Hand-over note after the visit to the leasing customer

They lease bagging lines to feed and fertiliser mills and service them themselves. They want a six-axis sack palletizing robot on a 6 m floor track, with a twin-pad vacuum gripper. Lifting by hand no longer finds staff. Seasonal operators drive the lines hard, up to 16 hours a day, and crashes will happen.

- Volume: 200 sets a year.
- Payload 60 kg at the tool face, gripper included; reach 2,109 mm to the wrist centre.
- Sacks: 25 kg porous paper, 30 kg plastic. Five a minute with a 2 m run along the track each way. Travel at least 3.5 m.
- Pallets and pick conveyor stand along one side. Sack centres lie up to 1.7 m from the arm's turning axis, from the first layer on a 150 mm pallet to a stack of 1.8 m.
- At floor level the track gets a strip 7 m by 1 m. The whole set may weigh 2.2 t, for their forklifts.
- Supply: three-phase 400 V, 19 kW at most, and air at 6 bar. If the air fails, no sack may drop from a moving arm.
- IP54. Fertiliser dust and hosing strip paint near the floor within a season.
- After a crash into an end stop, their own fitter must have it running within a shift.
- ISO 10218-1 for safety; tool face to ISO 9409-1-100-6-M8, since they own other tools.
- The control cabinet is a separate job.

Price: works cost should stay under €48,000 a set without the cabinet.

Our shop saws, turns, mills, grinds, welds, folds, cuts plate, paints and assembles. No mill here takes a 6 m piece. Outside suppliers cover forging, plastics moulding, foundry work in most metals, gear cutting, rubber, extrusion, plating, heat treatment and electronics.

The designer's answer:

**1. What the sacks ask of the arm**

The gripper comes to about 22 kg, which leaves 38 kg of the 60 for a sack. With a sack on, I hold acceleration to 4 m/s², so a 30 kg sack pulls 30 × 13.8 = 414 N on the pads, and a 25 kg paper sack 345 N.

Sacks are carried with the tool plumb, so the worst static case is the arm stretched level. With estimated link masses, J2 carries 9.81 × (135 × 0.44 + 125 × 0.92 + 45 × 1.57 + 75 × 1.89) = 3.8 kN·m.

**2. Reach without a balancer**

J2 stands 220 out from J1. The lower arm is 870 long. The wrist centre lies 1,010 along and 140 above J3, or 1,020 direct: 220 + 870 + 1,020 = 2,110 mm.

A 4 kW motor on J2 would give 19.1 × 141 × 0.82 = 2.2 kN·m and need a balancer for the rest. That is one more wearing unit in fertiliser dust. A 6 kW motor gives 4.4 kN·m through the same reducer, so the arm is a plain serial one.

| Axis | Needed | Rated | Peak |
|---|---|---|---|
| Track, 1,000 kg at 4 m/s² | 4.0 kN | 2.4 kN | 7.2 kN |
| J1, 880 kg m² at 1.9 rad/s² | 1.7 kN·m | 1.9 | 4.7 |
| J2, static | 3.8 kN·m | 4.4 | 10.4 |
| J3, static | 1.1 kN·m | 1.6 | 4.0 |
| J4 and J5, 60 kg × 4 m/s² × 0.5 m | 120 N·m | 260 | 675 and 650 |
| J6, 3.6 kg m² at 9 rad/s², 4 m/s² at a sack's end | 32 N·m | 150 | 375 |

The track needs more than its rated force only while speeding up or braking, about 0.3 s each. J1 and J3 share one motor size, and J4 to J6 another, which serves the cost and the customer's spares.

**3. A slim wrist between sacks**

A motor in line with J5 would stand 125 + 28 = 153 mm outside the fork's cheek, where it could strike a neighbouring stack. I put both wrist motors inside the forearm, 225 and 325 mm behind the wrist centre, with HTD 5M belts under side covers. J6 turns the corner through mitre gears. The price is that the J6 motor must also turn when J5 tilts.

Each kilogram at the wrist costs J2 18.5 N·m, so forearm and tilt housing are A356. Base, turret, lower arm, elbow housing and gear case are ductile iron, for stiffness. The lower arm is hollow with 14 mm walls; at its 148 mm waist the J2 peak gives about 55 MPa.

**4. A straight track that nobody can mill**

The frame is 304 tube, because paint would not last. Two 100 × 80 × 6 beams stand on ten legs. Welding leaves it bowed, and no mill here takes 6 m. Shimming two rails at 112 screws is slow and leaves gaps. Instead I mould 6 mm steel-filled epoxy beds under rails and rack, against one ground master on the levelled frame. This also serves the cost aim.

Four size 45 blocks run 495 mm apart across the track. The arm's 4.9 kN·m at full stretch adds about 10 kN to a pair; each block is rated 77.6 kN. A 24-tooth, module 3 pinion drives along the rack. Bellows cover rails and rack from above, and a timed lubricator feeds blocks and pinion for the 16-hour day. Every foot is anchored, since the arm's acceleration would tip the frame.

**5. Crashes that cost a small piece**

J1 turns ±180°, which a fixed block cannot allow. A lug swings a loose S355 dog over in a V, and it stops the turret at ±182°. J2 and J3 run onto aluminium sleeves that crush. Estimated capacities are 4.7, 4.4 and 1.4 kJ. At 175°/s, arm, rotor and load would bring 4.1, 4.1 and 1.35 kJ. Drives that push at their peak to the end, and the arm's weight on J2 and J3, add 4.7 × 0.245 = 1.15 kJ, (10.4 + 3.8) × 0.12 = 1.7 kJ and (4.0 + 1.1) × 0.094 = 0.5 kJ, which is too much for all three. Thicker sleeves would press harder on blocks and lugs, so the servo stages hold J1 to J3 to 120°/s instead. Then 3.1, 3.6 and 1.1 kJ arrive, push included. At 1 m from J1 that speed is still 2.1 m/s, so it slows mainly the empty way back. Dog and sleeves are each held by one screw. Hydraulic buffers end the track.

**6. Holding a leaking sack**

Each pad has 45 foam cells behind 1.2 mm restrictors, so an open cell leaks little. With a third open, 60 cells × 452 mm² × 0.035 MPa = 950 N. On porous paper I estimate 690 N. A filter cloth keeps powder out of the restrictors.

If air fails, a check valve shuts, a 2 l receiver drives the ejectors on, and a pressure switch stops the axes, in an estimated 0.6 s if the sack moves at no more than 2 m/s. At 4 m/s² a faster one takes longer, so with a sack on, the controller holds it to 2 m/s, track and arm together. The five a minute have to be timed at that speed, and with J1 to J3 at 120°/s or less. The suction valve is open without current.

**7. Lines that twist and bend**

The motor harness passes up the hollow J1. It has 1,000 mm between grips, so half a turn twists it 180° a metre. The four wrist leads twist over 550 mm at J4: 190 / 0.55 = 345° a metre, for cable made for 360°. The motor lines of J3 to J6 part at couplers under the elbow cover, so a wrist lead can be changed alone. The chain under the deck has a radius of 100 mm. Vacuum hoses and tool lines run outside, where a torn one is seen and replaced.

**8. Bought parts**

Servos with brakes and absolute encoders, cycloidal reducers, planetary gearbox, rails, rack, buffers, bellows, chain, ejectors, connectors, belts and mitre gears. At 200 sets a year we would not make these cheaper.

**Making**

- Housings, links, side covers and elbow cover: sand-cast, milled, painted. The volume does not repay metal dies. Shapes carry 2° of draft on most faces and 3 mm of machining stock.
- J2 and J3 seats: reducer and motor pilots ground in line.
- Spur gears and pinions: 16MnCr5, turned, hobbed, case-hardened, bore ground.
- Shaft, trunnion, tool flange: 42CrMo4, turned. Cable tubes: C45, turned.
- Frame: sawn tube and laser-cut 304, welded. Rail threads are tapped after welding.
- Carriage deck: 304, plasma-cut, ground to 29 mm.
- Trays, ledges, brackets: laser-cut and folded.
- Hub covers, connector, valve and motor plates, gland rings: S235, laser-cut.
- Pad bodies: sawn from one 6063 extrusion, then drilled.
- Gripper plate and pad carriers: 6061, laser-cut, then milled or drilled. Posts and spacers: 6061, turned.
- Stop dog: S355, laser-cut and spot-faced. Crush sleeves: 6063, turned.
- Gaskets: cut from NBR sheet.

**Assembly and service**

1. Weld, level and anchor the frame; lay trays and chain; mould the beds; fit rails, rack and buffers.
2. Slide on the blocks, fit track ends and carriage, set the pinion's backlash with the push screw, add bellows.
3. Build turret, J1 reducer, base and cable tube as one pedestal; set it on a dowel and a diamond pin.
4. Fit stop dog, J1 motor and connector plate, then J2 drive, sleeves and lower arm.
5. Build the elbow with its J3 drive on the bench, bolt it on, add the J4 gear case.
6. Build the forearm with its wrist on the bench, bolt the J4 reducer to its rear, and then the reducer's case to the gear case.
7. Draw in the harness line by line, grease, close the covers.
8. Fit tool flange, valves, gripper and hoses; zero each axis with a pin gauge.

J1's grease is changed through a nipple low on the base, without lifting the arm.

**Check against the brief**

- Payload 60 kg: met by calculation with the tool plumb; the track draws on its peak force to speed up and brake.
- Reach 2,109 mm: met, 2,110.
- Sack positions: met by the links. With the tool plumb the wrist reaches 1.92 m out at the 1.8 m layer and 1.97 m at the first. The outer hoses' slack in these poses is to be tested.
- Track 6 m, travel 3.5 m: met, 4.1 m.
- Five sacks a minute: to be tested. Two 2 m runs at 1.1 m/s take 4.2 of the 12 s. At full load and reach J2 lifts at only about 74°/s: 6,000 × 0.82 / 3,800 = 1.3 rad/s.
- Holding sacks, and air failure: to be tested. Estimated hold is 690 N on paper for 345 N, and 950 N on plastic for 414 N. On the receiver it falls to 540 and 760 N by the time the arm stands. This holds only with the 4 m/s² and 2 m/s for a carried sack set in the controller; the cabinet's builder must be given both limits.
- Floor strip: met, 6.08 × 0.84 m. Cable loops behind the base overhang it above deck height.
- Mass 2.2 t: met on estimate, 1,755 kg.
- 400 V, 19 kW: to be tested. The motors' ratings add up to 20 kW, but they do not all work fully at once. Speeding up, J2 alone can give 10.4 kN·m × 2.1 rad/s = 22 kW, so the cabinet must cap the total draw, and the cycle be timed under that cap. Air at 6 bar: to be tested; the ejectors are rated at 6 bar, and filter, valves and tubes ahead of them take some of it.
- IP54, ISO 10218-1, 16 hours a day: to be tested. Before that, the risk assessment and the stop circuit's performance level must be worked out with the cabinet's builder, and the lives of reducers, belts and track blocks. Near the floor the frame is bare 304, which chlorides pit: the customer must say whether potash is bagged, as that would call for 316L.
- Tool face: met in bolt circle (six M8 on 100 mm), pilot (63 mm) and pin hole (8 mm). The gripper's pin is pressed into the gripper plate, since one in the flange would bar tools that bring their own. The screw heads leave 6.5 mm of the pilot's depth free, so their other tools need checking.
- Crash repair in a shift: to be tested. With the drives' push counted, the J1 dog has about 50 % in hand, and the J2 and J3 sleeves about 20 % and 25 %. This holds only with the 120°/s set in the servo stages, as the motors could turn these axes faster; the cabinet's builder must be given that limit. A track buffer must take 0.5 × 1,000 × 1.1² + 7,200 × 0.05 = 965 J; its maker has yet to confirm that, or a larger one is needed.
- Cost: not costed; castings and bought parts must be quoted, and the sum held against €48,000, before release. Sand castings, moulded beds, shared motors and laser-cut plate serve it.

Known weak spots: the outer hoses limit J1 to −135° to +30° while fitted, and narrow J3 to J6 too; J1's range is enough for one side of the track but not for both. A track moved to another mill must be levelled again with care, because its beds were moulded to the levelled frame.

design.py (build123d, millimetres) builds the pieces and their assembly, and ends with product, the parts list, where each made piece names the folder of its shop programs. Its other words: bodies: what moves as one, the first standing still; joins: how the copies of a body hold; joints: a tree, each at 0 in the pose drawn; stops: copies that meet at the end of a range; couples: gears, screws, belts and cables; followers: pushed along until they touch; cables: drawn only; order: each copy with the way it comes from, and how far; show: about six seconds of the product at work; stands: false if it is held, hung or bolted down; mounted: what a wall, door or bench holds; pushed: stays until it is moved on; slings: cloth or cord fast to two bodies; yearly: how many are made in a year; spec: the ratings, loads, sizes and flows of such a product; drives: what moves each axis; tools: tool points with their payload. Part 1 of 6:

FILE: design.py
"""Six-axis sack palletizing robot (60 kg, reach 2109) on a 6 m floor track, with a twin-pad vacuum gripper."""
import math
from bisect import bisect
from collections import defaultdict
from contextlib import contextmanager
from functools import cache
from itertools import accumulate
from types import SimpleNamespace as Sizes

from build123d import *


# ---------------------------------------------------------------- axes
DECK = 850  # top of the carriage
SHOULDER_OUT, SHOULDER_UP = 220, 545  # J2 from J1 and from the deck
ARM_LENGTH = 870  # J2 to J3
ELBOW_RISE = 140  # J3 to the J4 line
FOREARM_LENGTH = 1010  # along J4 to the wrist centre
WRIST_LENGTH = 190  # wrist centre to the tool face
SWING, LEAN, DIP, TWIST = -3, 35, 39, 10
TRAVEL = (-2100, 2000)  # of the track

# ---------------------------------------------------------------- standard parts
PITCH = {3: 0.5, 4: 0.7, 5: 0.8, 6: 1, 8: 1.25, 10: 1.5, 12: 1.75, 16: 2, 20: 2.5}
TAP_DRILL = {3: 2.5, 4: 3.3, 5: 4.2, 6: 5, 8: 6.8, 10: 8.5, 12: 10.2, 16: 14, 20: 17.5}
CLEAR = {3: 3.4, 4: 4.5, 5: 5.5, 6: 6.6, 8: 9, 10: 11, 12: 13.5, 16: 17.5, 20: 22}
CAP_HEAD = {3: 5.5, 4: 7, 5: 8.5, 6: 10, 8: 13, 10: 16, 12: 18, 16: 24, 20: 30}
HEX_KEY = {3: 2.5, 4: 3, 5: 4, 6: 5, 8: 6, 10: 8, 12: 10, 16: 14, 20: 17}
KEYS = {12: (4, 1.8), 19: (6, 2.8), 22: (6, 2.8), 28: (8, 3.3), 40: (12, 3.3)}  # DIN 6885: width, depth in the hub
G18, G38, G34 = (9.73, 0.907, 8.8), (16.66, 1.337, 15.25), (26.44, 1.814, 24.5)  # ISO 228 pipe threads G1/8, G3/8 and G3/4: diameter, pitch, tap drill
PLAY = 0.03  # off a spigot or shaft, on its diameter
ZERO_PIN = Sizes(d=6, deep=8)  # each axis has a reamed hole on either side of its gap; a gauge enters both when it stands at zero
SLIDE = 0.01  # over the seat of a bearing's outer ring, the middle of H7: only inner rings are pressed
SEAL_OVER = 0.2  # a seal's rubber jacket, over its seat
LEAD = 0.8  # lead-in chamfer of seats
STOCK, RIDGE = 3, 5.5  # machining stock on castings: on most faces, and at the parting on faces that need draft
DRAFT = 2
GASKET = 1
NIPPLE = 8  # across a grease nipple's corners
# A dowel or pilot places a piece and a diamond pin clocks it; the pin's two lands lie across the line between them.
# over: on the shank, p6 in H7; play: off the head, by the pin's diameter; sunk: the round shank ends so far under the joint's face
DIAMOND_PIN = Sizes(land=2, flank=30, sunk=1, over=0.02, play={8: 0.03, 12: 0.06})
PIN_SEAT = {8: 10, 12: 18}  # how deep a dowel or diamond pin is pressed in


def servo(frame, length, **sizes):
    """AC servo with brake and multi-turn encoder, wound for 4200 rpm at most, its shaft to the robot maker's order."""
    flanges = {
        180: dict(circle=200, screw=12, pilot=114.3, plate=18, shaft=28, out=80, collar=10, cap=38, end_screw=8, cord=3),
        130: dict(circle=145, screw=8, pilot=110, plate=12, shaft=22, out=45, collar=6, cap=40, end_screw=8, cord=2),
        80: dict(circle=90, screw=5, pilot=70, plate=8, shaft=19, out=40, collar=4, cap=28, end_screw=6, cord=1.5),
    }
    return Sizes(frame=frame, length=length, **flanges[frame], **sizes)


SERVO_6KW = servo(180, 200, name="Servo 6 kW", torque=38, peak=90, kg=26)
SERVO_4KW = servo(180, 180, name="Servo 4 kW", torque=19.1, peak=48, kg=21)
SERVO_3KW = servo(130, 185, name="Servo 3 kW", torque=9.5, peak=28, kg=12)
SERVO_1KW = servo(80, 125, name="Servo 1 kW", torque=3.2, peak=9.5, kg=3.8)

# Cycloidal reducers, z toward the output from the flange's back: the case reaches "back" behind it, the output face
# lies at "front" and stands "proud" of the case. Rings of screws are (count, circle, thread);
# kg: case, carrier with its discs, input, each bearing; rated: N m, and 2.5 times this while speeding up;
# main: outside and width of the two main bearings; tilt: the N m that they bear, and twice this in an emergency stop;
# through: the output's screws pass through the carrier from behind, their heads at this z; sunk: the case's screw heads lie so deep in its flange
J1 = Sizes(name="J1 reducer", flange=360, thick=25, case=310, back=10, front=88, proud=9, output=262, bore=100, ratio=30, kg=(11, 36, 4, 1.2), rated=3000,
           case_screws=(16, 334, 12), output_screws=(12, 215, 16), hollow=66, tube=60, hub=(130, 26, 80), hub_screws=(6, 105, 8))
J2 = Sizes(name="J2 reducer", flange=295, thick=25, case=250, back=20, front=105, proud=9, output=215, bore=46, ratio=141, kg=(8.4, 33, 0.9, 0.9), rated=4500,
           case_screws=(18, 272, 12), output_screws=(20, 150, 12), motor=51)
J3 = Sizes(name="J3 reducer", flange=238, thick=20, case=198, back=45, front=58, proud=8, output=170, bore=46, ratio=121, kg=(4.5, 16, 1.1, 0.5), rated=1600,
           case_screws=(16, 217, 10), output_screws=(12, 125, 12), motor=114)
J4 = Sizes(name="J4 reducer", flange=176, thick=14, case=148, back=26, front=52, proud=7, output=110, bore=56, ratio=33, kg=(2.2, 4.6, 1, 0.5), rated=270, main=(140, 16), tilt=2000,
           case_screws=(16, 162, 6), output_screws=(12, 92, 8), through=10, hollow=38, tube=35, hub=(76, 37, 48), hub_screws=(6, 62, 5), tube_screws=(4, 50, 4))
J5 = Sizes(name="J5 reducer", flange=140, thick=12, case=112, back=1, front=51, proud=6, output=80, bore=26, ratio=101, kg=(1.3, 2.2, 0.24, 0.15), rated=260, main=(100, 10), tilt=700,
           case_screws=(12, 126, 6), output_screws=(8, 62, 8), through=8, sunk=6)
J6 = Sizes(name="J6 reducer", flange=128, thick=12, case=102, back=28, front=26, proud=6, output=70, bore=26, ratio=69, kg=(1.1, 1.7, 0.5, 0.13), rated=150, main=(90, 10), tilt=550,
           case_screws=(12, 115, 5), output_screws=(6, 44, 8))

# Spur gears; hubs are (diameter, length)
J1_WHEEL = Sizes(module=2, teeth=100, face=26)
J1_PINION = Sizes(module=2, teeth=25, face=30, bore=28, hub=(42, 41))
J4_WHEEL = Sizes(module=1.5, teeth=72, face=18)
J4_PINION = Sizes(module=1.5, teeth=24, face=20, bore=19, hub=(30, 17))
TRACK_PINION = Sizes(module=3, teeth=24, face=32, bore=40, hub=(60, 12))
BACKLASH = 0.12
J1_OFFSET = J1_WHEEL.module * (J1_WHEEL.teeth + J1_PINION.teeth) / 2
J4_OFFSET = J4_WHEEL.module * (J4_WHEEL.teeth + J4_PINION.teeth) / 2

# ---------------------------------------------------------------- track
TRACK_LENGTH, TRACK_MID = 6000, -180
BEAM_X, BEAM_TOP = (320, -200), 710
FRAME_X = sum(BEAM_X) / 2
BEAM = Sizes(w=100, h=80, wall=6, r=12)
TIE = Sizes(w=100, h=60, wall=6, r=12)  # carries a buffer; the chain rolls under it
LEG = Sizes(w=100, h=200, wall=6, r=12)
CROSS = Sizes(w=100, h=100, wall=6, r=12, earth=(25, 130))
SPAN = BEAM_X[0] - BEAM_X[1] - BEAM.w  # between the legs
BAYS = (1150, 1450, 1450, 1750)  # from leg to leg
LEG_Y = list(accumulate(BAYS, initial=TRACK_MID - (TRACK_LENGTH - LEG.h) // 2))
CROSS_TOP = 390
FOOT = Sizes(inner=60, outer=140, long=270, thick=20, under=35, screws=[(105, -100), (105, 100)], anchor=(105, 0), gusset=(70, 150), gusset_y=62)
HAUNCH = (115, 200)  # brace between leg and cross member
GUSSET_THICK = 8
LEG_LENGTH = BEAM_TOP - BEAM.h - FOOT.under - FOOT.thick
SEAT = Sizes(w=50, h=35, x=(295, -200), zero=210)  # bar under each rail, tapped after welding; zero: the hole of the track's zero pin
# No mill here is 6 m long. The three seats get their true faces and shoulders in steel-filled epoxy, moulded on the levelled frame against one
# ground master: parallel within 0.03, level within 0.1. The beds take up 4 of the weldment's bow
BED = Sizes(thick=6, shoulder=5, rise=7)
RAIL = Sizes(w=45, h=38, pitch=105, holes=56, sink=17, height=70)  # profile rail size 45
RAIL_Y = [(k - (RAIL.holes - 1) / 2) * RAIL.pitch for k in range(RAIL.holes)]
RAIL_OFFSET = (SEAT.w - RAIL.w) / 2
RAIL_X, RAIL_Z = [x + RAIL_OFFSET for x in SEAT.x], BEAM_TOP + SEAT.h + BED.thick
BLOCK = Sizes(w=86, long=140, lift=9.5, holes=60, y=(-460, 275), sink=11)
RACK = Sizes(w=29, h=29, teeth=472, holes=36, pitch=125, seat=(40, 50), top=723, y=-450, line=228, hole_x=17, bed=22)
RACK_LENGTH = RACK.teeth * math.pi * TRACK_PINION.module
RACK_Z = RACK.top + BED.thick
RACK_Y = [(k - (RACK.holes - 1) / 2) * RACK.pitch for k in range(RACK.holes)]
DRIVE_X = RACK.line - TRACK_PINION.module * TRACK_PINION.teeth / 2
DRIVE_Y = RACK.y + 5 * math.pi * TRACK_PINION.module
GEARBOX = Sizes(flange=170, plate=12, screws=(4, 150, 8), body=120, high=85, pilot=110, nose=89, shaft=40, ratio=10, rated=450)
# The gearbox's plate slides 4 each way across the track; a screw pushes it until the teeth have their backlash
DRIVE_PLATE = Sizes(x0=-128, x1=100, half=100, thick=15, slot=8, screws=[(x, y) for x in (-108, 80) for y in (-68, 68)], window=(-88, 62, -62, 88, 30))
PUSH_BLOCK = Sizes(w=24, long=80, thick=20, gap=8, screws=[(0, -26), (0, 26)])
FELT_PINION = Sizes(module=TRACK_PINION.module, teeth=20, face=30, bore=12, turn=135)  # carries the grease onto the pinion's teeth
CARRIAGE = Sizes(half=370, y0=-530, y1=345, thick=29, skirt=3, end=6, gap=3, earth=(-150, -365), drain=(0, 100),
                 sleeve_hole=(-50, -430, 100), cable_hole=(-90, -315, 76), grease_hole=(-335, -385, 24))
# Each cover holds 5300 of cloth for 4700 at the end of the buffers' stroke, and shuts to 250 where 425 are left
BELLOWS = Sizes(pleats=51, fold=46, wall=2, frame=1, every=3, lip=22, screws=(-300, -100, 100, 300))
LEDGE = Sizes(thick=3, flange=50, lengths=3)  # carries the covers' far wall, and shuts them from below
END_PLATE = 10
BUFFER = Sizes(d=45, long=150, stroke=50, z=765, plate=(120, 85, 20), gusset=(56, 80), gusset_x=(-40, 40))  # 13 kN from full speed
TRAY_HOLE = 73
TRAY = Sizes(w=176, h=60, thick=2, gap=4, inset=25)  # inset: its screws from the middle of a cross member
CHAIN = Sizes(w=125, h=50, pitch=67, radius=100, fixed=LEG_Y[1] + TRAY.inset, bend=1000, moving=-150)
CHAIN_Z = CROSS_TOP + TRAY.thick + CHAIN.h / 2
CHAIN_ARM = Sizes(w=125, thick=5, foot=60, screws=[(14, -30), (14, 30)])
LUBRICATOR, JUNCTION_BOX = (-315, -455), (-165, -455)
LUBE_BRACKET = Sizes(w=100, h=290, foot=60, thick=4)
TANK = Sizes(d=76, wall=3, start=165, end=362, cap=18, strap=10)

# ---------------------------------------------------------------- base: z up from the deck
FOOT_SIDE, FOOT_THICK = 500, 28
FOOT_SLOT = Sizes(half=130, deep=20, high=4)  # under the foot's front edge, for a pry bar
BASE_HOLES = [(sx * x, sy * y) for x, y in ((170, 220), (220, 170)) for sx in (1, -1) for sy in (1, -1)]  # 340 x 440, for M20
BASE_DOWELS = [(195, 195), (-195, -195)]
BASE_TOP, BASE_R = 200, (226, 206)
J1_SEAT = 205  # the turret's underside
BASE_WEB = (87, J1_SEAT - J1.front)
# J1's grease is changed from outside: it enters by a nipple low on the base, runs through the web and the carrier to the lower main bearing, and drives the old grease
# up through the discs and the spur gears' room, and out at the turret's vent. With the nipple out, the same way drains the reducer
GREASE_WAY = Sizes(angle=90, z=101, mouth=220, r=J1.output_screws[1] / 2, d=8, ring=(10, 2))
BASE_BOX = Sizes(back=345, half=125, high=185, wall=16, window=(170, 96), z=92)
CONNECTOR_PLATE = Sizes(w=216, h=142, thick=4, sockets=(-62, 62), air=(0, 32), board=(0, -14))
SOCKET = Sizes(flange=(43, 113), holes=(32, 103), cut_out=(35, 82), body=(43, 93, 6), high=28, levers=57, hood=92, tail=116, glands=(-22, 22))  # heavy-duty connector, size 16B
HARNESS_CLAMP = Sizes(at=(-152, -38), turn=36, z=34, bore=43, earth=(-150, 50), shoulder=(163, 130, -35))  # one under the web, beside the earth screw; one on the shoulder (radius, angle, z)
BOARD = Sizes(w=68, h=56, thick=1.6, corner=2, holes=(60, 48), lift=10, plug=(20, -8), cell=(-26, 10.5))  # encoder battery board
J1_TUBE = Sizes(d=J1.tube, bore=50, flange=98, thick=8, long=197, screws=(4, 82, 6))
TUBE_LINER = Sizes(bore=45, long=50, flange=(58, 2))  # one in each end of the J1 tube keeps the lines off the steel
STAND_PIPE = Sizes(d=68, wall=5, floor=287, top=580, glue=0.2)  # carries the J1 tube's bore on up the axis, so that the harness has a length to twist in
TURRET_GLAND = Sizes(d=76, skirt=16, long=24)  # slit cap on the stand pipe; one band holds it on, another squeezes it onto the lines
# The harness: each motor's power and encoder cable, J1 to J6, and the other lines: diameter, place in the J1 tube, place in the lower arm
MOTOR_STRANDS = [[(11, (6, 14), None), (6, (15, 10), None)], [(15, (0, -11), None), (6, (16, 3), None)], [(10, (-12, 10), (-1, -12)), (6, (-18, 3), (8, -12))],
                 [(7, (-4, 17), (0, 2)), (6, (-2, 9), (-10, -10))], [(7, (12, -11), (5, 8)), (6, (9, -2), (-3, 10))], [(7, (17, -5), (-7, -3)), (6, (4, 3), (-9, 5))]]
AIR_STRAND, USER_STRAND, EARTH_STRAND = (12, (-14, -6), (10, -2)), (6, (-5, 1), (-14, 0)), (4, (10, 6), (-12, 10))
LIP = Sizes(wide=6, thick=4)  # of a grommet, on each side of its wall
# J1 stop: the turret's lug swings a dog over in a V on the base, which lets it go 2 degrees past a half turn each way; the dog's head then stands square to the lug.
# In a crash its shank bends over the V's edge at 5.8 kN m, and is renewed. The head stays before the lug for 46 degrees of bending: 4.7 kJ,
# for the 3.1 kJ that arm, rotor, 60 kg and the drive's push bring at full speed and reach. flank: (half width, height above the pin, corner radius)
# A spot face under the screw's head gives the dog its end play, however thick the plate is rolled. seat: (diameter, thickness left)
STOP_DOG = Sizes(r=224, z=100, thick=25, flank=[(26, -26, 25), (26, 108, 10), (38, 129, 2), (10, 150, 4)], swing=30, pin=24, thread=(20, 27), seat=(38, 24),
                 boss=[(165, 128), (228, 95, 8), (248, 66, 8)], root=195, top=141)

# ---------------------------------------------------------------- turret, links and wrist: x forward, y up, z along J2 to the lower arm's side
TURRET_R, TURRET_DECK, TURRET_PAD, TURRET_CEILING = 205, 298, 310, 272
J1_LUG = Sizes(turn=60, side=[(TURRET_R - 20, 38), (TURRET_R - 4, 38), (TURRET_R + 12, 22, 6), (258, 22, 5)], h=32)  # on the turret's rim
SHOULDER = Sizes(r=168, near=70, seat=35, room=12, pad=35 - J2.motor, far=-120, hood=136)
UPRIGHT = [(225, 40, 190, -105, 80), (275, 44, 255, -110, 75), (320, 47, 298, -104, 68), (372, 50, 336, -98, 63),
           (470, 54, 378, -94, 62), (545, 58, 383, -92, 62)]  # height, back, front, far side, near side
UPRIGHT_ROOM = Sizes(side=[(66, 292, 10), (232, 292, 20), (300, 372, 12), (294, 398, 8), (220, 386), (130, 414), (76, 460, 8)], far=-74, near=44, window=(320, 400, 36))
# End stops: a block (radial, axial) cast on the housing carries a round aluminium sleeve on each side, at radius r and height z. A screw in its bore holds it, and a
# polyurethane pad shuts it; the pads' faces lie at the two angles. Lugs on the arm's hub (angles of their faces, reach, width) meet them 3 degrees past the range.
# The sleeves yield at 95 and 48 kN, twice what the stalled drives give. Upset to half their length they take 160 J/cm3, 4.4 and 1.4 kJ, for the 3.6 and 1.1 kJ
# that arm, rotor, 60 kg and the drives' push bring at full speed. They end at 260 and 135 kN, with under 280 MPa in blocks and lugs, and are then renewed
J2_STOP = Sizes(axis="J2", r=207, z=91, block=(70, 34), d=32, bore=18, long=56, floor=6, pad=4, stem=8, faces=(-132, -80), screw=(10, 20), thread=17)
J3_STOP = Sizes(axis="J3", r=165, z=113, block=(40, 24), d=22, bore=11, long=35, floor=4, pad=3, stem=6, faces=(27, 73), screw=(6, 12), thread=10)
ARM_PARTING = 150
ARM_ROWS = [(40, 132, 100, 196), (150, 116, 108, 226), (290, 86, 122, 236), (450, 75, 130, 236), (610, 74, 130, 229),
            (740, 90, 127, 213), (835, 116, 125, 194)]  # along, half width, inner side, outer side
ARM_WALL, ARM_ROOM = 14, (140, 765)
# Each port (along, height of its face) has a bored seat with a shoulder, in which a screwed ring or flange squeezes a slit grommet or a plug
ARM_PORTS = Sizes(d=64, long=16, shoulder=4, cored=58, boss=96, flange=92, inner=[(250, 110), (480, 122)], outer=(715, 224), screws=[(x, y) for x in (-20, 20) for y in (-34, 34)])
GLAND_RING = Sizes(bore=48, thick=4)
CONDUIT = Sizes(d=42, bore=36)
CONDUIT_GLAND = Sizes(thick=4, d=52, bend=40, neck=20)  # turns the conduit along the arm
COLLAR = Sizes(wall=3, long=12)
SHOULDER_HUB = Sizes(r=152, near=74, web=175, top=246, boss=112, pocket=88, bay=None, cover=204, screws=(6, 190, 5), lugs=((-32, 45), 240, 70))
ELBOW_HUB = Sizes(r=138, near=103, web=154, top=204, boss=104, pocket=75, bay=(118, 168, 184), cover=182, screws=(6, 167, 5), lugs=((156, 214), 185, 50))
HUB_COVER = 4
ARM_CLAMPS = (255, 560)  # sleeve clamps along the arm
ELBOW = Sizes(r=140, near=100, seat=66, far=66 - J3.motor, room=-17, back=-95, front=155, bay=76)
ELBOW_ROWS = [(-115, 112, 286, 91), (-40, 84, 294, 95), (40, 52, 292, 96), (110, 46, 280, 96), (175, 48, 268, 95)]  # along, bottom, top, half width
ELBOW_COVER = Sizes(w=178, y0=113, y1=286, r=34, deep=(78, 30), screws=[(z, y) for z in (-68, 68) for y in (140, 258)], grip=16)
VALVE_BOSSES, VALVE_Y = (-50, 40, 125), 302
VALVE_PLATE = Sizes(x0=-70, x1=225, half=80, thick=6, filter=(-5, 0), valve=(80, 0), ejectors=[(165, -50), (165, 50)], ear=(30, 185))
RECEIVER = Sizes(d=110, wall=2, x0=-195, x1=70, drop=92, at=(-20, 160), screws=[(-30, 0), (30, 0)], ports=22)  # 2 l of air, under the valve plate's ear
ELBOW_PORTS = Sizes(d=48, flange=(76, 5), neck=(48, 22), spigot=17, screws=(4, 64, 5), near=(100, 232, ELBOW.near), far=(88, 152, -92), wall=16,
                    eyes=[(10, -8, -7), (6, -9, 7), (12, 8, 7), (6, 8, -8)])  # eyes of the far grommet: diameter, place
# The harness ends in eight couplers under the elbow's cover; J3 to J6 have short leads from there. couplers: (x, y) of each motor's power and encoder line
PLUG_PANEL = Sizes(thick=2, long=84, y=199, web=78, high=92, screws=[(68, 175), (68, 223)],
                   couplers=[[(-47, 199), (-19, 227)], [(-19, 199), (-75, 185)], [(-47, 171), (-19, 171)], [(-47, 227), (-75, 213)]])
COUPLER = Sizes(d=21, thread=(16, 1.5), stud=14, socket=26, plug=(7, 36), nut=(19, 3))
GEAR_CASE = Sizes(seat=232, w=190, y0=-92, y1=130, r=90, floor=169, grip=22, screws=[(z, y) for z in (-72, 72) for y in (-68, 94)], dowels=[(-78, 30), (78, 30)])
J4_TUBE = Sizes(d=J4.tube, bore=29, flange=62, thick=5, long=142)
# A clamp on the far wall of the elbow and one on that of the forearm grip the wrist's four leads on either side of J4. rise: from the wall to the leads
LEAD_CLAMP = Sizes(bore=18, post=14, thread=8)
ELBOW_GRIP = Sizes(name="Elbow lead clamp", at=(44, 151), rise=36, stud=18)
FOREARM_GRIP = Sizes(name="Forearm lead clamp", at=(598, 0), rise=72, stud=12)
FOREARM_FLANGE = Sizes(start=279, end=314, r=74, ring=72, bore=68)
FOREARM_ROWS = [(300, 52, 52, 2), (380, 52, 52, 2), (450, 53, 54, 2.1), (510, 68, 72, 2.6), (570, 88, 108, 3.4), (650, 94, 145, 4.5),
                (820, 93, 150, 5), (1000, 91, 150, 5), (1102, 90, 150, 5)]  # along, half height, half width, fullness
FORK = Sizes(gap=69, side=95, crotch=850, ledge=72, inner=62, bay=82, window=(632, 838, 47), recess=(638, 832, 68), nose=55, bevel=102)  # the bevels pass outside the side covers' rims
FOREARM_CAP = Sizes(at=(529, 62, 42), way=(-3, 7, 3), d=42, high=7, thread=(25, 1.5, 23.5))  # on the forearm's shoulder, in a cast dish; it shuts a spare cable outlet
SIDE_COVER = Sizes(x0=618, x1=1094, half=(86, 83), r=(22, 46), deep=32, wall=4.5, inset=15, blend=10, grip=12,  # its cast inside clears the pulleys' screws by 5.7
                   screws=[(x, s * y) for x, y in ((655, 76), (760, 76), (870, 75), (962, 75), (1076, 60)) for s in (1, -1)])
BELT = Sizes(pitch=5, w=15, back=1.17, land=0.57, teeth=30, z=107, j5=225, j6=325)  # HTD 5M; j5, j6: motor to wrist centre
PULLEY = Sizes(face=17, flange=1.5, d=54, recess=(22, 5))
MOTOR_PLATE = Sizes(w=84, h=132, thick=6, screws=[(x, y) for x in (-26, 26) for y in (-57, 57)], slot=4)
TILT = Sizes(r=68, half=67, nose=145, nose_r=66, j5_face=FORK.side - J5.front, room=48, trunnion=56, bearing=60, free=1.5, cap=7)  # free: behind the floating bearing
TRUNNION = Sizes(d=80, spigot=45, start=36, collar=(87, 92, 96), screws=(6, 65, 6), bore=32, grip=33, cord=1.5, seal=(20, 32, 7))
BEVEL = Sizes(module=2, teeth=20, face=9, front=16, back=36, bore=12, hub=26, shim=0.5)  # mitre pair; back: apex to the shaft's shoulder; the shims are chosen to set the mesh
TOOL_FLANGE = Sizes(d=125, start=166, pilot=(63, 11), sink=3.5, screws=(6, 100, 8), dowel=[(50, 0)])  # ISO 9409-1-100-6-M8

# ---------------------------------------------------------------- gripper: z up from the tool face
GRIPPER_PLATE = Sizes(w=540, d=236, thick=20, recess=4, window=(140, 140), ties=(-120, 120))
PAD_X = (-155, 155)
POST = Sizes(d=16, long=70, at=[(x, y) for x in (-95, 95) for y in (-100, 100)])
CARRIER = Sizes(w=220, d=230, thick=10)
SPACER = Sizes(d=16, long=25, at=[(x, y) for x in (-58, 58) for y in (-75, 75)])
PAD = Sizes(w=190, long=330, high=84, ridge=(158, 12), sole=10, room=(160, 13, 66), foam=20, port=(35, 30), cap=8, switch=(135, 41), cell=24, restrictor=1.2, mouth=(20, 2), screen=0.5,
            cells=[(32 * i, 35 * j) for i in range(-2, 3) for j in range(-4, 5)], cap_screws=[(x, z) for x in (-87, 87) for z in (19, 63)])
HOSE_TAIL = Sizes(d=32, bore=19, deep=14, long=62)


# ================================================================ drawing aids
def ring(count, circle, *_, start=None, at=(0, 0)):
    """Points on a bolt circle, astride the x axis unless a start angle is given."""
    turns = [math.radians((180 / count if start is None else start) + 360 * k / count) for k in range(count)]
    return [(at[0] + circle / 2 * math.cos(t), at[1] + circle / 2 * math.sin(t)) for t in turns]


def polar(r, angle, at=(0, 0)):
    return ring(1, 2 * r, start=angle, at=at)[0]


def grid(w, h, at=(0, 0)):
    return [(at[0] + sx * w / 2, at[1] + sy * h / 2) for sx in (-1, 1) for sy in (-1, 1)]


def outline(corners):
    """A face in XY through corners (x, y) or (x, y, radius)."""
    if sum(a[0] * b[1] - b[0] * a[1] for a, b in zip(corners, [*corners[1:], corners[0]])) < 0:
        corners = corners[::-1]
    bends = []
    for k, corner in enumerate(corners):
        p, r = Vector(corner[:2]), corner[2] if len(corner) > 2 else 0
        u, v = ((Vector(corners[(k + s) % len(corners)][:2]) - p).normalized() for s in (-1, 1))
        half = math.radians(u.get_angle(v)) / 2
        bends.append((p + u * (r / math.tan(half)), p + (u + v).normalized() * (r / math.sin(half) - r), p + v * (r / math.tan(half))) if r else (p,))
    edges = []
    for a, b in zip(bends, [*bends[1:], bends[0]]):
        edges += [Edge.make_three_point_arc(*a)] if len(a) > 1 else []
        edges += [Edge.make_line(a[-1], b[0])] if (a[-1] - b[0]).length > 1e-6 else []
    return Face(Wire(edges))


def both_sides(side):
    """An outline that is symmetric about x, from the corners of one side."""
    return outline(side + [(x, -y, *r) for x, y, *r in side[::-1]])


def oblong(x0, x1, y0, y1, r=0):
    return outline([(x0, y0, r), (x1, y0, r), (x1, y1, r), (x0, y1, r)])


def centred(w, h, r=0, at=(0, 0)):
    return oblong(at[0] - w / 2, at[0] + w / 2, at[1] - h / 2, at[1] + h / 2, r)


def disc(d, at=(0, 0)):
    return Face(Wire.make_circle(d / 2, Plane((*at, 0))))


def turned(profile, on=Plane.XY):
    """The solid of a profile (radius, height[, corner radius]) about the plane's normal."""
    return on * Solid.revolve(Plane.XZ * outline(profile), 360, Axis.Z)


def prism(sketch, z0, z1, on=Plane.XY):
    return on * Solid.extrude(Pos(0, 0, z0) * sketch, (0, 0, z1 - z0))


def rod(d, z0, z1, at=(0, 0), on=Plane.XY):
    return prism(disc(d, at), z0, z1, on)


def sleeve(d, bore, z0, z1):
    return turned([(bore / 2, z0), (d / 2, z0), (d / 2, z1), (bore / 2, z1)])


def drafted(sketch, z0, z1, on=Plane.XY, draft=DRAFT):
    """A prism that narrows from z0 to z1."""
    return on * Solid.extrude_taper(Pos(0, 0, z0) * (sketch if z1 > z0 else -sketch), (0, 0, z1 - z0), draft)


def beyond_ridge(on, z, reach=260, pull=(0, 0, 1)):
    """What lies past a face at height z on a plane that is parallel to the pull: it falls away from the parting by the draft."""
    fall = reach * math.tan(math.radians(DRAFT))
    across = Plane(on.origin, x_dir=pull, z_dir=Vector(pull).cross(on.z_dir))
    return prism(outline([(-reach, z - fall), (0, z), (reach, z - fall), (reach, z + 60), (-reach, z + 60)]), -reach, reach, across)


def remove(*solids):
    add(list(solids), mode=Mode.SUBTRACT)


def section(x, y0, y1, z0, z1, n, mid, slope):
    """A link's outline across X at x, widest at height mid. n: 2 an ellipse, 6 nearly square. Both halves lean in by slope."""
    y, half, edges = (y0 + y1) / 2, (y1 - y0) / 2, []
    for high in (z1 - mid, z0 - mid):
        lean = min(slope * abs(high), 0.6 * half)
        turns = [k * math.pi / 400 for k in range(401)]
        rise = [abs(math.sin(t)) ** (2 / n) if 0 < k < 400 else 0 for k, t in enumerate(turns)]
        fine = [Vector(x, y + (half - lean * r) * math.copysign(abs(math.cos(t)) ** (2 / n), math.cos(t)), mid + high * r) for t, r in zip(turns, rise)]
        run = [0, *accumulate((b - a).length for a, b in zip(fine, fine[1:]))]
        spots = [(bisect(run, s := run[-1] * k / 16) - 1, s) for k in range(1, 16)]
        points = [fine[0], *(fine[i] + (fine[i + 1] - fine[i]) * ((s - run[i]) / (run[i + 1] - run[i])) for i, s in spots), fine[-1]]
        ways = [Vector(0, -lean, way * high).normalized() * (run[-1] / 16) for way in (1, -1)]
        edges.append(Edge.make_spline(points, ways, parameters=list(range(17)), scale=False))
    return Wire(edges)


def even(rows, count):
    """Rows at even steps, on curves that pass through the given ones and never overshoot them."""
    steps = [b[0] - a[0] for a, b in zip(rows, rows[1:])]
    rates = [[(v - u) / h for u, v in zip(a, b)] for a, b, h in zip(rows, rows[1:], steps)]
    slopes = [rates[0], *([2 * p * q / (p + q) if p * q > 0 else 0 for p, q in zip(a, b)] for a, b in zip(rates, rates[1:])), rates[-1]]
    out = []
    for i in range(count):
        s, k = i * sum(steps) / (count - 1), 0
        while k < len(steps) - 1 and s > steps[k]:
            s, k = s - steps[k], k + 1
        t, h = s / steps[k], steps[k]
        out.append([(1 + 2 * t) * (1 - t) ** 2 * a + t * (1 - t) ** 2 * h * p + t * t * (3 - 2 * t) * b + t * t * (t - 1) * h * q
                    for a, b, p, q in zip(rows[k], rows[k + 1], slopes[k], slopes[k + 1])])
    return out


def flowing(rows, mid=0, on=Plane.XY, count=14):
    """A smooth solid along X through rows (x, y0, y1, z0, z1, n), drafted both ways from the parting at z = mid."""
    return Solid.make_loft([on * section(*row, mid, math.tan(math.radians(DRAFT))) for row in even(rows, count)])


# Machined features. Each set-up is a plane on the piece with a list of these; heights are measured from that plane.
def facing(z, d, cored=0, at=(0, 0), stock=STOCK):
    return Sizes(kind="facing", z=z, d=d, cored=cored, at=at, stock=stock)


def strip(z, x0, x1, y0, y1, stock=STOCK):
    return Sizes(kind="strip", z=z, x0=x0, x1=x1, y0=y0, y1=y1, stock=stock)


def pocket(x0, x1, y0, y1, r, top, bottom, cored=None):
    return Sizes(kind="pocket", x0=x0, x1=x1, y0=y0, y1=y1, r=r, top=top, bottom=bottom, cored=cored)


def boring(d, top, bottom, cored=0, at=(0, 0), lead=LEAD, recessed=False, in_line=False, deep=False):
    """With a lead-in, a seat H7. cored: the hole that is cast in its floor; recessed: its wall is cast too; in_line: finished in one holding with the other seat on its axis;
    deep: opened by a flat drill, for the boring head."""
    return Sizes(kind="boring", d=d, top=top, bottom=bottom, cored=cored, at=at, lead=lead, recessed=recessed, in_line=in_line, deep=deep)


def lead_in(d, top, lead):
    """The chamfer at the far end of a bore."""
    return Sizes(kind="lead-in", d=d, top=top, bottom=top - 4, at=(0, 0), lead=lead)


def drilling(d, top, bottom, points):
    return Sizes(kind="drilling", d=d, top=top, bottom=bottom, points=points)


def spotting(d, top, bottom, points):
    return Sizes(kind="spotting", d=d, top=top, bottom=bottom, points=points)


def seating(d, head, top, z, points):
    """The point of a drill d, in which a head comes to rest at z; a jig has no flat cutter"""
    return drilling(d, top, z + 0.3 * (d - head), points)


def reaming(d, top, bottom, points, spare=2):
    return Sizes(kind="reaming", d=d, top=top, bottom=bottom, points=points, drill=round(d) - (0.2 if d <= 13 else 0.25), drilled=bottom - spare)


def tapping(size, top, bottom, points, drilled=None):
    """size: a metric coarse diameter, or a pipe thread."""
    d, pitch, drill = (size, PITCH[size], TAP_DRILL[size]) if size in PITCH else size
    return Sizes(kind="tapping", d=d, top=top, bottom=bottom, points=points, pitch=pitch, drill=drill, drilled=bottom - 3 * pitch if drilled is None else drilled)


def room_of(f):
    """The solids that one feature takes away."""
    if f.kind == "facing":
        return [rod(f.d, f.z, f.z + f.stock + 8, f.at)]
    if f.kind == "strip":
        return [prism(oblong(f.x0, f.x1, f.y0, f.y1), f.z, f.z + f.stock + 8)]
    if f.kind == "pocket":
        return [prism(oblong(f.x0, f.x1, f.y0, f.y1, f.r), f.bottom, f.top + 1)]
    r = f.d / 2
    mouth = getattr(f, "lead", 0)
    top = [(0, f.top + 1), (r + mouth, f.top + 1)] + ([(r + mouth, f.top), (r, f.top - mouth)] if mouth else [])
    if f.kind in ("boring", "lead-in", "spotting"):
        floor = [(r, f.bottom), (0, f.bottom)]
    elif f.kind == "drilling":
        floor = [(r, f.bottom), (0, f.bottom - 0.6 * r)]
    else:
        floor = [(r, f.bottom), (f.drill / 2, f.bottom), (f.drill / 2, f.drilled), (0, f.drilled - 0.3 * f.drill)]
    hole = turned(top + floor)
    return [Pos(*p) * hole for p in ([f.at] if hasattr(f, "at") else f.points)]


def machine(*setups):
    for plane, features in setups:
        for f in features:
            remove(*(plane * s for s in room_of(f)))


def facing_to(origin, normal, x=None):
    """A set-up plane."""
    return Plane(origin, x_dir=x or ((0, 0, 1) if abs(normal[0]) > 0.99 else (1, 0, 0)), z_dir=normal)


UP, DOWN, FRONT, BACK, NORTH, SOUTH = (0, 0, 1), (0, 0, -1), (1, 0, 0), (-1, 0, 0), (0, 1, 0), (0, -1, 0)


def zero_hole(at, normal, proud=3):
    return facing_to(at, normal), [reaming(ZERO_PIN.d, proud, -ZERO_PIN.deep, [(0, 0)], spare=0.5)]


def grip_thread(grip, wall):
    """The thread of a lead clamp, tapped from outside through a far wall whose inside lies at z = -wall."""
    return facing_to((*grip.at, -wall), DOWN), [tapping(LEAD_CLAMP.thread, grip.stud + 3, -3, [(0, 0)])]


def radial(r, angle, z, at=(0, 0)):
    """A set-up plane that looks out from an axis along z; its x is the tangent, its y the axis."""
    return Plane((*polar(r, angle, at), z), (*polar(1, angle + 90), 0), (*polar(1, angle), 0))


def involute(module, teeth, steps=4):
    """One flank of a tooth, from root to tip, as (radius, angle from the tooth's middle)."""
    pitch, pressure = module * teeth / 2, math.radians(20)
    base, root, tip = pitch * math.cos(pressure), pitch - 1.25 * module, pitch + module
    half = (math.pi * module / 2 - BACKLASH) / (2 * pitch) + math.tan(pressure) - pressure
    radii = [max(base, root) + (tip - max(base, root)) * k / steps for k in range(steps + 1)]
    flank = [(r, half - math.tan(math.acos(base / r)) + math.acos(base / r)) for r in radii]
    return ([(root, half)] if root < base else []) + flank


def gear_outline(gear):
    """Involute teeth, one of them on +x."""
    flank, edges = involute(gear.module, gear.teeth), []
    point = lambda r, a: Vector(r * math.cos(a), r * math.sin(a))
    for k in range(gear.teeth):
        mid, step = 2 * math.pi * k / gear.teeth, 2 * math.pi / gear.teeth
        rising, falling = [point(r, mid - a) for r, a in flank], [point(r, mid + a) for r, a in flank[::-1]]
        if len(flank) > 5:
            edges += [Edge.make_line(*rising[:2]), Edge.make_line(*falling[-2:])]
        edges += [Edge.make_three_point_arc(*rising[-5::2]), Edge.make_line(rising[-1], falling[0]), Edge.make_three_point_arc(*falling[:5:2]),
                  Edge.make_line(falling[-1], point(flank[0][0], mid + step - flank[0][1]))]
    return Face(Wire(edges))


def keyway(d, z0, z1):
    """The slot in a hub, toward +x."""
    return prism(oblong(0, d / 2 + KEYS[d][1], -KEYS[d][0] / 2, KEYS[d][0] / 2), z0, z1)


def key_on(d, z0, z1):
    """The key that a bought shaft comes with, toward +x."""
    return prism(oblong(0, d / 2 + KEYS[d][1] - 0.3, -KEYS[d][0] / 2 + 0.01, KEYS[d][0] / 2 - 0.01), z0, z1)


# ================================================================ base
TOOLING_HOLES = ring(4, 330)  # the fixture's screws pass through them; they are plugged afterwards
WELL_FLOOR = BASE_WEB[1] + 6
BASE_JIG = (Plane.XY, [tapping(8, WELL_FLOOR + 2, WELL_FLOOR - 14, TOOLING_HOLES, drilled=BASE_WEB[0] - 12)])
BASE_DRAINS = [(radial(BASE_R[0], angle, WELL_FLOOR + 3), [drilling(10, 0, -52, [(0, 0)])]) for angle in (90, 270)]  # from the well to the outside
BASE_ZERO = zero_hole((0, BASE_R[1] + 2, BASE_TOP - 18), NORTH)
DOG_PIVOT = (Plane(radial(STOP_DOG.r, J1_LUG.turn + 180, STOP_DOG.z).location * Rot(-DRAFT, 0, 0)), [tapping(STOP_DOG.thread[0], 0, -STOP_DOG.thread[1] - 3, [(0, 0)])])
BASE_EDGE = FOOT_SIDE / 2 + 4
BASE_UNDER = (facing_to((0, 0, 0), DOWN), [
    strip(0, -BASE_BOX.back - 12, BASE_EDGE, -150, 150),
    pocket(FOOT_SIDE / 2 - FOOT_SLOT.deep, BASE_EDGE + 8, -FOOT_SLOT.half, FOOT_SLOT.half, 10, 0, -FOOT_SLOT.high),
    boring(J1_TUBE.flange + 2, STOCK - BASE_WEB[0], -BASE_WEB[0], cored=50, lead=0),
    spotting(27, STOCK - BASE_WEB[0], -BASE_WEB[0], [*ring(*J1.output_screws), HARNESS_CLAMP.at, HARNESS_CLAMP.earth]),
    drilling(CLEAR[16], -BASE_WEB[0], -BASE_WEB[1] - 6, ring(*J1.output_screws)),
    tapping(6, -BASE_WEB[0], -BASE_WEB[0] - 14, [*ring(*J1_TUBE.screws), HARNESS_CLAMP.earth]), tapping(10, -BASE_WEB[0], -BASE_WEB[0] - 18, [HARNESS_CLAMP.at])])
BASE_SIDES = [(facing_to((0, 0, 0), DOWN, x), [strip(0, -BASE_EDGE, BASE_EDGE, 145, BASE_EDGE)]) for x in (FRONT, BACK)]
GREASE_RISER = [polar(GREASE_WAY.r, GREASE_WAY.angle)]
BASE_WELL = (facing_to((0, 0, BASE_WEB[1]), UP), [
    boring(J1.output, 6, 0, lead=0), boring(J1_TUBE.d, 0, BASE_WEB[0] - BASE_WEB[1] - 1, cored=50),
    spotting(GREASE_WAY.ring[0] + 2 * GREASE_WAY.ring[1], 0, -0.8 * GREASE_WAY.ring[1], GREASE_RISER), drilling(GREASE_WAY.d, 0, GREASE_WAY.z - BASE_WEB[1], GREASE_RISER)])
BASE_GREASE = (radial(GREASE_WAY.mouth, GREASE_WAY.angle, GREASE_WAY.z), [tapping(G38, 0, -16, [(0, 0)], drilled=GREASE_WAY.r - GREASE_WAY.d / 2 - GREASE_WAY.mouth)])
CONNECTOR_SCREWS = [(x, y) for x in (-96, 0, 96) for y in (-60, 60)]
BASE_REAR = (facing_to((-BASE_BOX.back, 0, BASE_BOX.z), BACK, SOUTH), [
    strip(0, -BASE_BOX.half - 8, BASE_BOX.half + 8, -BASE_BOX.z - 6, BASE_BOX.high - BASE_BOX.z + 6, stock=RIDGE),
    pocket(-BASE_BOX.window[0] / 2, BASE_BOX.window[0] / 2, -BASE_BOX.window[1] / 2, BASE_BOX.window[1] / 2, 12, 0, -BASE_BOX.wall - 2),
    tapping(5, 0, -10, CONNECTOR_SCREWS, drilled=-12.5)])
BASE_SEATS = [(facing_to((0, 0, FOOT_THICK), UP, x), [spotting(40, 3, 0, [p for p in BASE_HOLES if p[1] > 0])]) for x in (FRONT, BACK)]
BASE_BOLTS = (facing_to((0, 0, FOOT_THICK), UP), [drilling(CLEAR[20], 0, -FOOT_THICK - 2, BASE_HOLES), reaming(12, 3, -FOOT_THICK - 2, BASE_DOWELS)])


def dog_boss():
    """The boss in whose V the dog swings; the pocket round the dog's heel backs the pin."""
    half = STOP_DOG.flank[0][0]
    side = [tuple(Vector(half, along).rotate(Axis.Z, -STOP_DOG.swing))[:2] for along in (0, STOP_DOG.flank[1][1])]
    vee = outline(side + [(-x, y) for x, y in side[::-1]]).fuse(disc(2 * half + 4)).face()
    return (Rot(0, 0, J1_LUG.turn + 180) * drafted(both_sides(STOP_DOG.boss), FOOT_THICK, STOP_DOG.top)).cut(prism(vee, 0, 60, DOG_PIVOT[0]), rod(2 * STOP_DOG.root, 0, BASE_TOP))


@cache
def base_outside():
    b = BASE_BOX
    with BuildPart() as p:
        add(drafted(centred(FOOT_SIDE, FOOT_SIDE, 36), -STOCK, FOOT_THICK + 2))
        add(turned([(0, 0), (BASE_R[0] + 12, 0), (BASE_R[0] + 11, FOOT_THICK + 3), (BASE_R[0], FOOT_THICK + 5, 8), (BASE_R[1], BASE_TOP, 6),
                    (188, BASE_TOP, 4), (185, BASE_WEB[1] + 6, 8), (J1.output / 2 - STOCK, BASE_WEB[1] + 6), (J1.output / 2 - STOCK - 1, BASE_WEB[1] + STOCK), (0, BASE_WEB[1] + STOCK)]))
        for x, y in ring(4, 672):  # scallops beside the foot's bolts
            remove(turned([(0, FOOT_THICK + 2), (126, FOOT_THICK + 2, 6), (129.2, BASE_TOP), (0, BASE_TOP)], Plane((x, y, 0))))
        with BuildPart(mode=Mode.PRIVATE) as box:  # connector box
            add(drafted(oblong(-b.back - RIDGE, -140, -b.half - 2, b.half + 2, 14), -STOCK, b.high, draft=1.1))
            fillet(box.edges().group_by(Axis.Z)[-1], 10)
            remove(turned([(0, BASE_WEB[1] - 10), (192, BASE_WEB[1] - 10), (196, BASE_TOP), (0, BASE_TOP)]))
        add([box.part, dog_boss()])
    return p.part


@cache
def base_room():
    b = BASE_BOX
    with BuildPart() as p:
        add(turned([(0, -STOCK), (196, -STOCK), (190, BASE_WEB[0] - STOCK, 10), (25, BASE_WEB[0] - STOCK), (25, BASE_WEB[1] + STOCK), (0, BASE_WEB[1] + STOCK)]))
        add(prism(oblong(-b.back + b.wall, -150, -b.half + b.wall, b.half - b.wall, 10), -STOCK, BASE_WEB[0] - 14))
        add(prism(oblong(-b.back + b.wall, -170, -b.half + b.wall, b.half - b.wall, 10).cut(disc(2 * BASE_R[0] - 30)).face(), 0, b.high - b.wall))
    return p.part


def make_base():
    with BuildPart() as p:
        add(base_outside())
        remove(base_room())
        machine(BASE_JIG, BASE_UNDER, *BASE_SIDES, BASE_WELL, BASE_REAR, *BASE_SEATS, BASE_BOLTS, *BASE_DRAINS, BASE_GREASE, BASE_ZERO, DOG_PIVOT)
    return p.part


# ================================================================ turret
def motor_seat(motor, wall, in_line=False):
    """Pilot bore and four threads for a servo's flange."""
    return [boring(motor.pilot, 0, -wall - 1, cored=motor.pilot - 2 * STOCK, in_line=in_line), tapping(motor.screw, 0, -20, ring(4, motor.circle), drilled=-23)]


def grease_ports(points, top, wall, deep=9):
    return tapping(6, top, -deep, points, drilled=-wall - 2)


J1_AXIS = facing_to((0, 0, 0), NORTH)
J2_AXIS = Plane((SHOULDER_OUT, SHOULDER_UP, 0))

TURRET_UNDER = (facing_to((0, J1_SEAT, 0), SOUTH), [
    facing(0, J1.flange + 2, cored=J1.case - 2 * STOCK),
    boring(J1.case, 0, -J1.back - 5, cored=J1.case - 2 * STOCK),
    boring(80, J1_SEAT - TURRET_CEILING, J1_SEAT - TURRET_CEILING - 9, cored=64)])  # seat of the tube's seal
TURRET_RING = (TURRET_UNDER[0], [tapping(12, 0, -24, ring(*J1.case_screws))])
TURRET_TOP = (facing_to((-J1_OFFSET, TURRET_PAD, 0), NORTH), [
    strip(0, -100, 94, -100, 100, stock=7), *motor_seat(SERVO_4KW, TURRET_PAD - TURRET_CEILING),
    boring(STAND_PIPE.d + STAND_PIPE.glue, 0, STAND_PIPE.floor - TURRET_PAD, cored=60, at=(J1_OFFSET, 0), lead=0)])
J1_PORTS = [(-8, -130), (-8, 130)]
TURRET_PORTS = (facing_to((0, TURRET_DECK - 7, 0), NORTH), [seating(14, NIPPLE, 6, 0, J1_PORTS), grease_ports(J1_PORTS, 3, TURRET_DECK - TURRET_CEILING)])


def reducer_seat(housing, unit):
    """The recess, pilot bore and threads for a reducer's case; x runs up the housing. The pilot and the motor's are in line within 0.01:
    they are jig-ground together, since the boring head ends at 100"""
    rim = housing.near - housing.seat
    return [facing(rim, 2 * housing.r, cored=unit.flange - 3), boring(unit.flange + 3, rim, 0, cored=unit.case - 2 * STOCK, recessed=True),
            boring(unit.case, 0, -unit.back - 3, cored=unit.case - 2 * STOCK, in_line=True), tapping(unit.case_screws[2], 0, -2 * unit.case_screws[2], ring(*unit.case_screws))]


def stop_seats(stop, at=(0, 0)):
    """The two sides of a stop's block, each with the thread of its sleeve's screw; they lean with the draft."""
    seats = []
    for way, angle in zip((-1, 1), stop.faces):
        ahead = Vector(*polar(way, angle + 90))
        seat = Plane(Vector(*polar(stop.r, angle, at), stop.z) - ahead * (stop.long + stop.pad), (*polar(1, angle), 0), ahead + Vector(0, 0, math.tan(math.radians(1))))
        seats.append((seat, [tapping(stop.screw[0], 0, -stop.thread, [(0, 0)])]))
    return seats


def stop_block(stop, root, at=(0, 0)):
    """From the height root in the housing's side to the top of the sleeves."""
    (wide, high), (a, b) = stop.block, (seat for seat, _ in stop_seats(stop, at))
    middle = outline([tuple(seat.from_local_coords((side * wide / 2, 0, 0)))[:2] for seat, side in ((a, -1), (a, 1), (b, 1), (b, -1))])
    foot = Face(middle.outer_wire().offset_2d((stop.z - root) * math.tan(math.radians(1)), Kind.INTERSECTION))
    return drafted(foot if foot.normal_at().Z > 0 else -foot, root, stop.z + high / 2, draft=1)


TURRET_NEAR = (facing_to((SHOULDER_OUT, SHOULDER_UP, SHOULDER.seat), UP, NORTH), reducer_seat(SHOULDER, J2))
TURRET_STOPS = stop_seats(J2_STOP, (SHOULDER_OUT, SHOULDER_UP))
TURRET_CLAMPS = [(radial(*at, (SHOULDER_OUT, SHOULDER_UP)), [seating(25, 24, 8, 0, [(0, 0)]), tapping(10, 0, -17, [(0, 0)], drilled=-20)])
                 for at in (HARNESS_CLAMP.shoulder, (HARNESS_CLAMP.shoulder[0], 180, 0))]  # for the harness, and for the stand pipe
TURRET_ZEROS = [zero_hole((0, J1_SEAT + 23, -TURRET_R), DOWN), zero_hole((SHOULDER_OUT + SHOULDER.r - 2, SHOULDER_UP, SHOULDER.near - 15), FRONT)]
TURRET_DRAIN = (radial(40, -50, 0, (SHOULDER_OUT, UPRIGHT_ROOM.side[0][1])), [drilling(10, 0, -48, [(0, 0)])])  # from the floor of the upright's hollow, out under its overhang
J2_PORTS = [(-106, 0), (106, 0)]
TURRET_FAR = (facing_to((SHOULDER_OUT, SHOULDER_UP, SHOULDER.pad), DOWN, NORTH), [
    facing(0, 252, cored=SERVO_6KW.pilot - 2 * STOCK), *motor_seat(SERVO_6KW, SHOULDER.room - SHOULDER.pad, in_line=True), grease_ports(J2_PORTS, 0, SHOULDER.room - SHOULDER.pad)])


def barrel(r, near, far):
    """A joint's housing about z, drafted both ways, with stock on its near face."""
    slope = math.tan(math.radians(DRAFT))
    return [(0, near + STOCK), (r - slope * near, near + STOCK), (r, 0), (r + slope * far, far, 14), (0, far)]


@cache
def turret_outside():
    with BuildPart() as p:
        add(turned([(0, J1_SEAT - STOCK), (J1.flange / 2, J1_SEAT - STOCK), (J1.flange / 2 + 1, J1_SEAT + 2), (TURRET_R, J1_SEAT + 2), (TURRET_R, TURRET_DECK - 26, 14),
                    (TURRET_R - 34, TURRET_DECK + 6), (0, TURRET_DECK + 6)], J1_AXIS))
        remove(beyond_ridge(J1_AXIS, TURRET_DECK))
        with BuildPart(mode=Mode.PRIVATE) as pad:  # J1 motor's pad
            side = oblong(-J1_OFFSET - 96, -J1_OFFSET + 91, J1_SEAT + 34, TURRET_PAD + 7, 5)
            add([drafted(side, 0, 94), drafted(side, 0, -94)])
        add(pad.part)
        add(flowing([(y, -x1, -x0, z0, z1, 5) for y, x0, x1, z0, z1 in UPRIGHT], on=Plane((0, 0, 0), NORTH, UP), count=10))
        add(turned(barrel(SHOULDER.r, SHOULDER.near, SHOULDER.far), J2_AXIS))
        remove(turned([(0, SHOULDER.pad - STOCK), (SHOULDER.hood - 3, SHOULDER.pad - STOCK, 5), (SHOULDER.hood + 1, SHOULDER.far - 12), (0, SHOULDER.far - 12)], J2_AXIS))  # the J2 motor sits in a hood
        add(stop_block(J2_STOP, 0, (SHOULDER_OUT, SHOULDER_UP)))
        add(prism(Rot(0, 0, J1_LUG.turn) * both_sides(J1_LUG.side), J1_SEAT + 2, J1_SEAT + 2 + J1_LUG.h, J1_AXIS))
    return p.part


@cache
def turret_rooms():
    """The J1 gear chamber, the J2 reducer's room, and the upright's hollow, which is open at the back."""
    r1, r2, pilot = J1.case / 2 - STOCK, J2.case / 2 - STOCK, SERVO_6KW.pilot / 2 - STOCK
    with BuildPart() as gears:
        add(turned([(0, J1_SEAT - STOCK), (r1, J1_SEAT - STOCK), (r1, J1_SEAT + 14), (r1 + 5, J1_SEAT + 14), (r1 + 5, TURRET_CEILING, 6),
                    (32, TURRET_CEILING), (32, TURRET_DECK + 2), (0, TURRET_DECK + 2)], J1_AXIS))
        add(rod(2 * pilot, TURRET_CEILING - 8, TURRET_PAD + 9, (-J1_OFFSET, 0), J1_AXIS))
    reducer = turned([(0, SHOULDER.near + STOCK), (J2.flange / 2 - 1.5, SHOULDER.near + STOCK), (J2.flange / 2 - 1.5, SHOULDER.seat + STOCK), (r2, SHOULDER.seat + STOCK),
                      (r2, SHOULDER.room), (pilot, SHOULDER.room), (pilot, SHOULDER.pad - STOCK), (0, SHOULDER.pad - STOCK)], J2_AXIS)
    u = UPRIGHT_ROOM
    hollow = prism(outline(u.side), u.far, u.near).fuse(prism(oblong(u.window[0], u.window[1], -u.window[2], u.window[2], 14), 38, 100, Plane.YZ))
    return gears.part, reducer, hollow.cut(rod(100, u.near - 14, u.near + 1, polar(J2_STOP.r, sum(J2_STOP.faces) / 2, (SHOULDER_OUT, SHOULDER_UP))))


def make_turret():
    with BuildPart() as p:
        add(turret_outside())
        remove(*turret_rooms())
        machine(TURRET_UNDER, TURRET_RING, TURRET_TOP, TURRET_PORTS, TURRET_NEAR, TURRET_FAR, *TURRET_STOPS, *TURRET_CLAMPS, *TURRET_ZEROS, TURRET_DRAIN)
    return p.part


# ================================================================ lower arm: x from J2 to J3
def hub_inside(hub, unit, face, x):
    """The side of a hub that takes a reducer's output."""
    return (facing_to((x, 0, face), DOWN), [
        facing(face - hub.near, 2 * hub.r + 4, cored=unit.case + 10),
        boring(unit.case + 4, 6 + STOCK, 6, cored=unit.output - 2 * STOCK, lead=0),
        boring(unit.output, 6, 0)])


def hub_outside(hub, unit, face, x):
    return facing_to((x, 0, hub.top), UP), [facing(0, hub.cover + 10, cored=2 * hub.pocket),
                                            spotting(20, hub.web + STOCK - hub.top, hub.web - hub.top, ring(*unit.output_screws) + [(0, 0)] * (hub is ELBOW_HUB))]


def hub_holes(hub, unit, face, x):
    return facing_to((x, 0, 0), UP), [drilling(CLEAR[12], hub.web, face - 2, ring(*unit.output_screws)), tapping(5, hub.top, hub.top - 12, ring(*hub.screws))]


HUBS = [(SHOULDER_HUB, J2, SHOULDER.seat + J2.front, 0), (ELBOW_HUB, J3, ELBOW.seat + J3.front, ARM_LENGTH)]
ARM_INSIDE = [hub_inside(*h) for h in HUBS]
ARM_OUTSIDE = [hub_outside(*h) for h in HUBS]
ARM_HOLES = [hub_holes(*h) for h in HUBS]
ARM_EARTH = (facing_to((ARM_LENGTH, 0, ELBOW_HUB.web), UP), [tapping(6, 0, -13, [(0, 0)])])
ARM_ZEROS = [zero_hole((0, 3 - SHOULDER_HUB.r, SHOULDER_HUB.near + 15), SOUTH), zero_hole((ARM_LENGTH, ELBOW_HUB.r - 1, ELBOW_HUB.near + 15), NORTH)]
ARM_SEATS = [(facing_to((x, 0, z), way), [facing(0, ARM_PORTS.boss + 4, cored=ARM_PORTS.cored), boring(ARM_PORTS.d, 0, -ARM_PORTS.long, cored=ARM_PORTS.cored)])
             for (x, z), way in zip([*ARM_PORTS.inner, ARM_PORTS.outer], (DOWN, DOWN, UP))]
ARM_SEAT_THREADS = [(seat, [tapping(5, 0, -10, ARM_PORTS.screws)]) for seat, _ in ARM_SEATS]
CLAMP_SEAT = 232
ARM_CLAMP_HOLES = (facing_to((0, 0, CLAMP_SEAT), UP), [seating(25, 24, 8, 0, [(x, 0) for x in ARM_CLAMPS]), tapping(10, 0, -26, [(x, 0) for x in ARM_CLAMPS])])
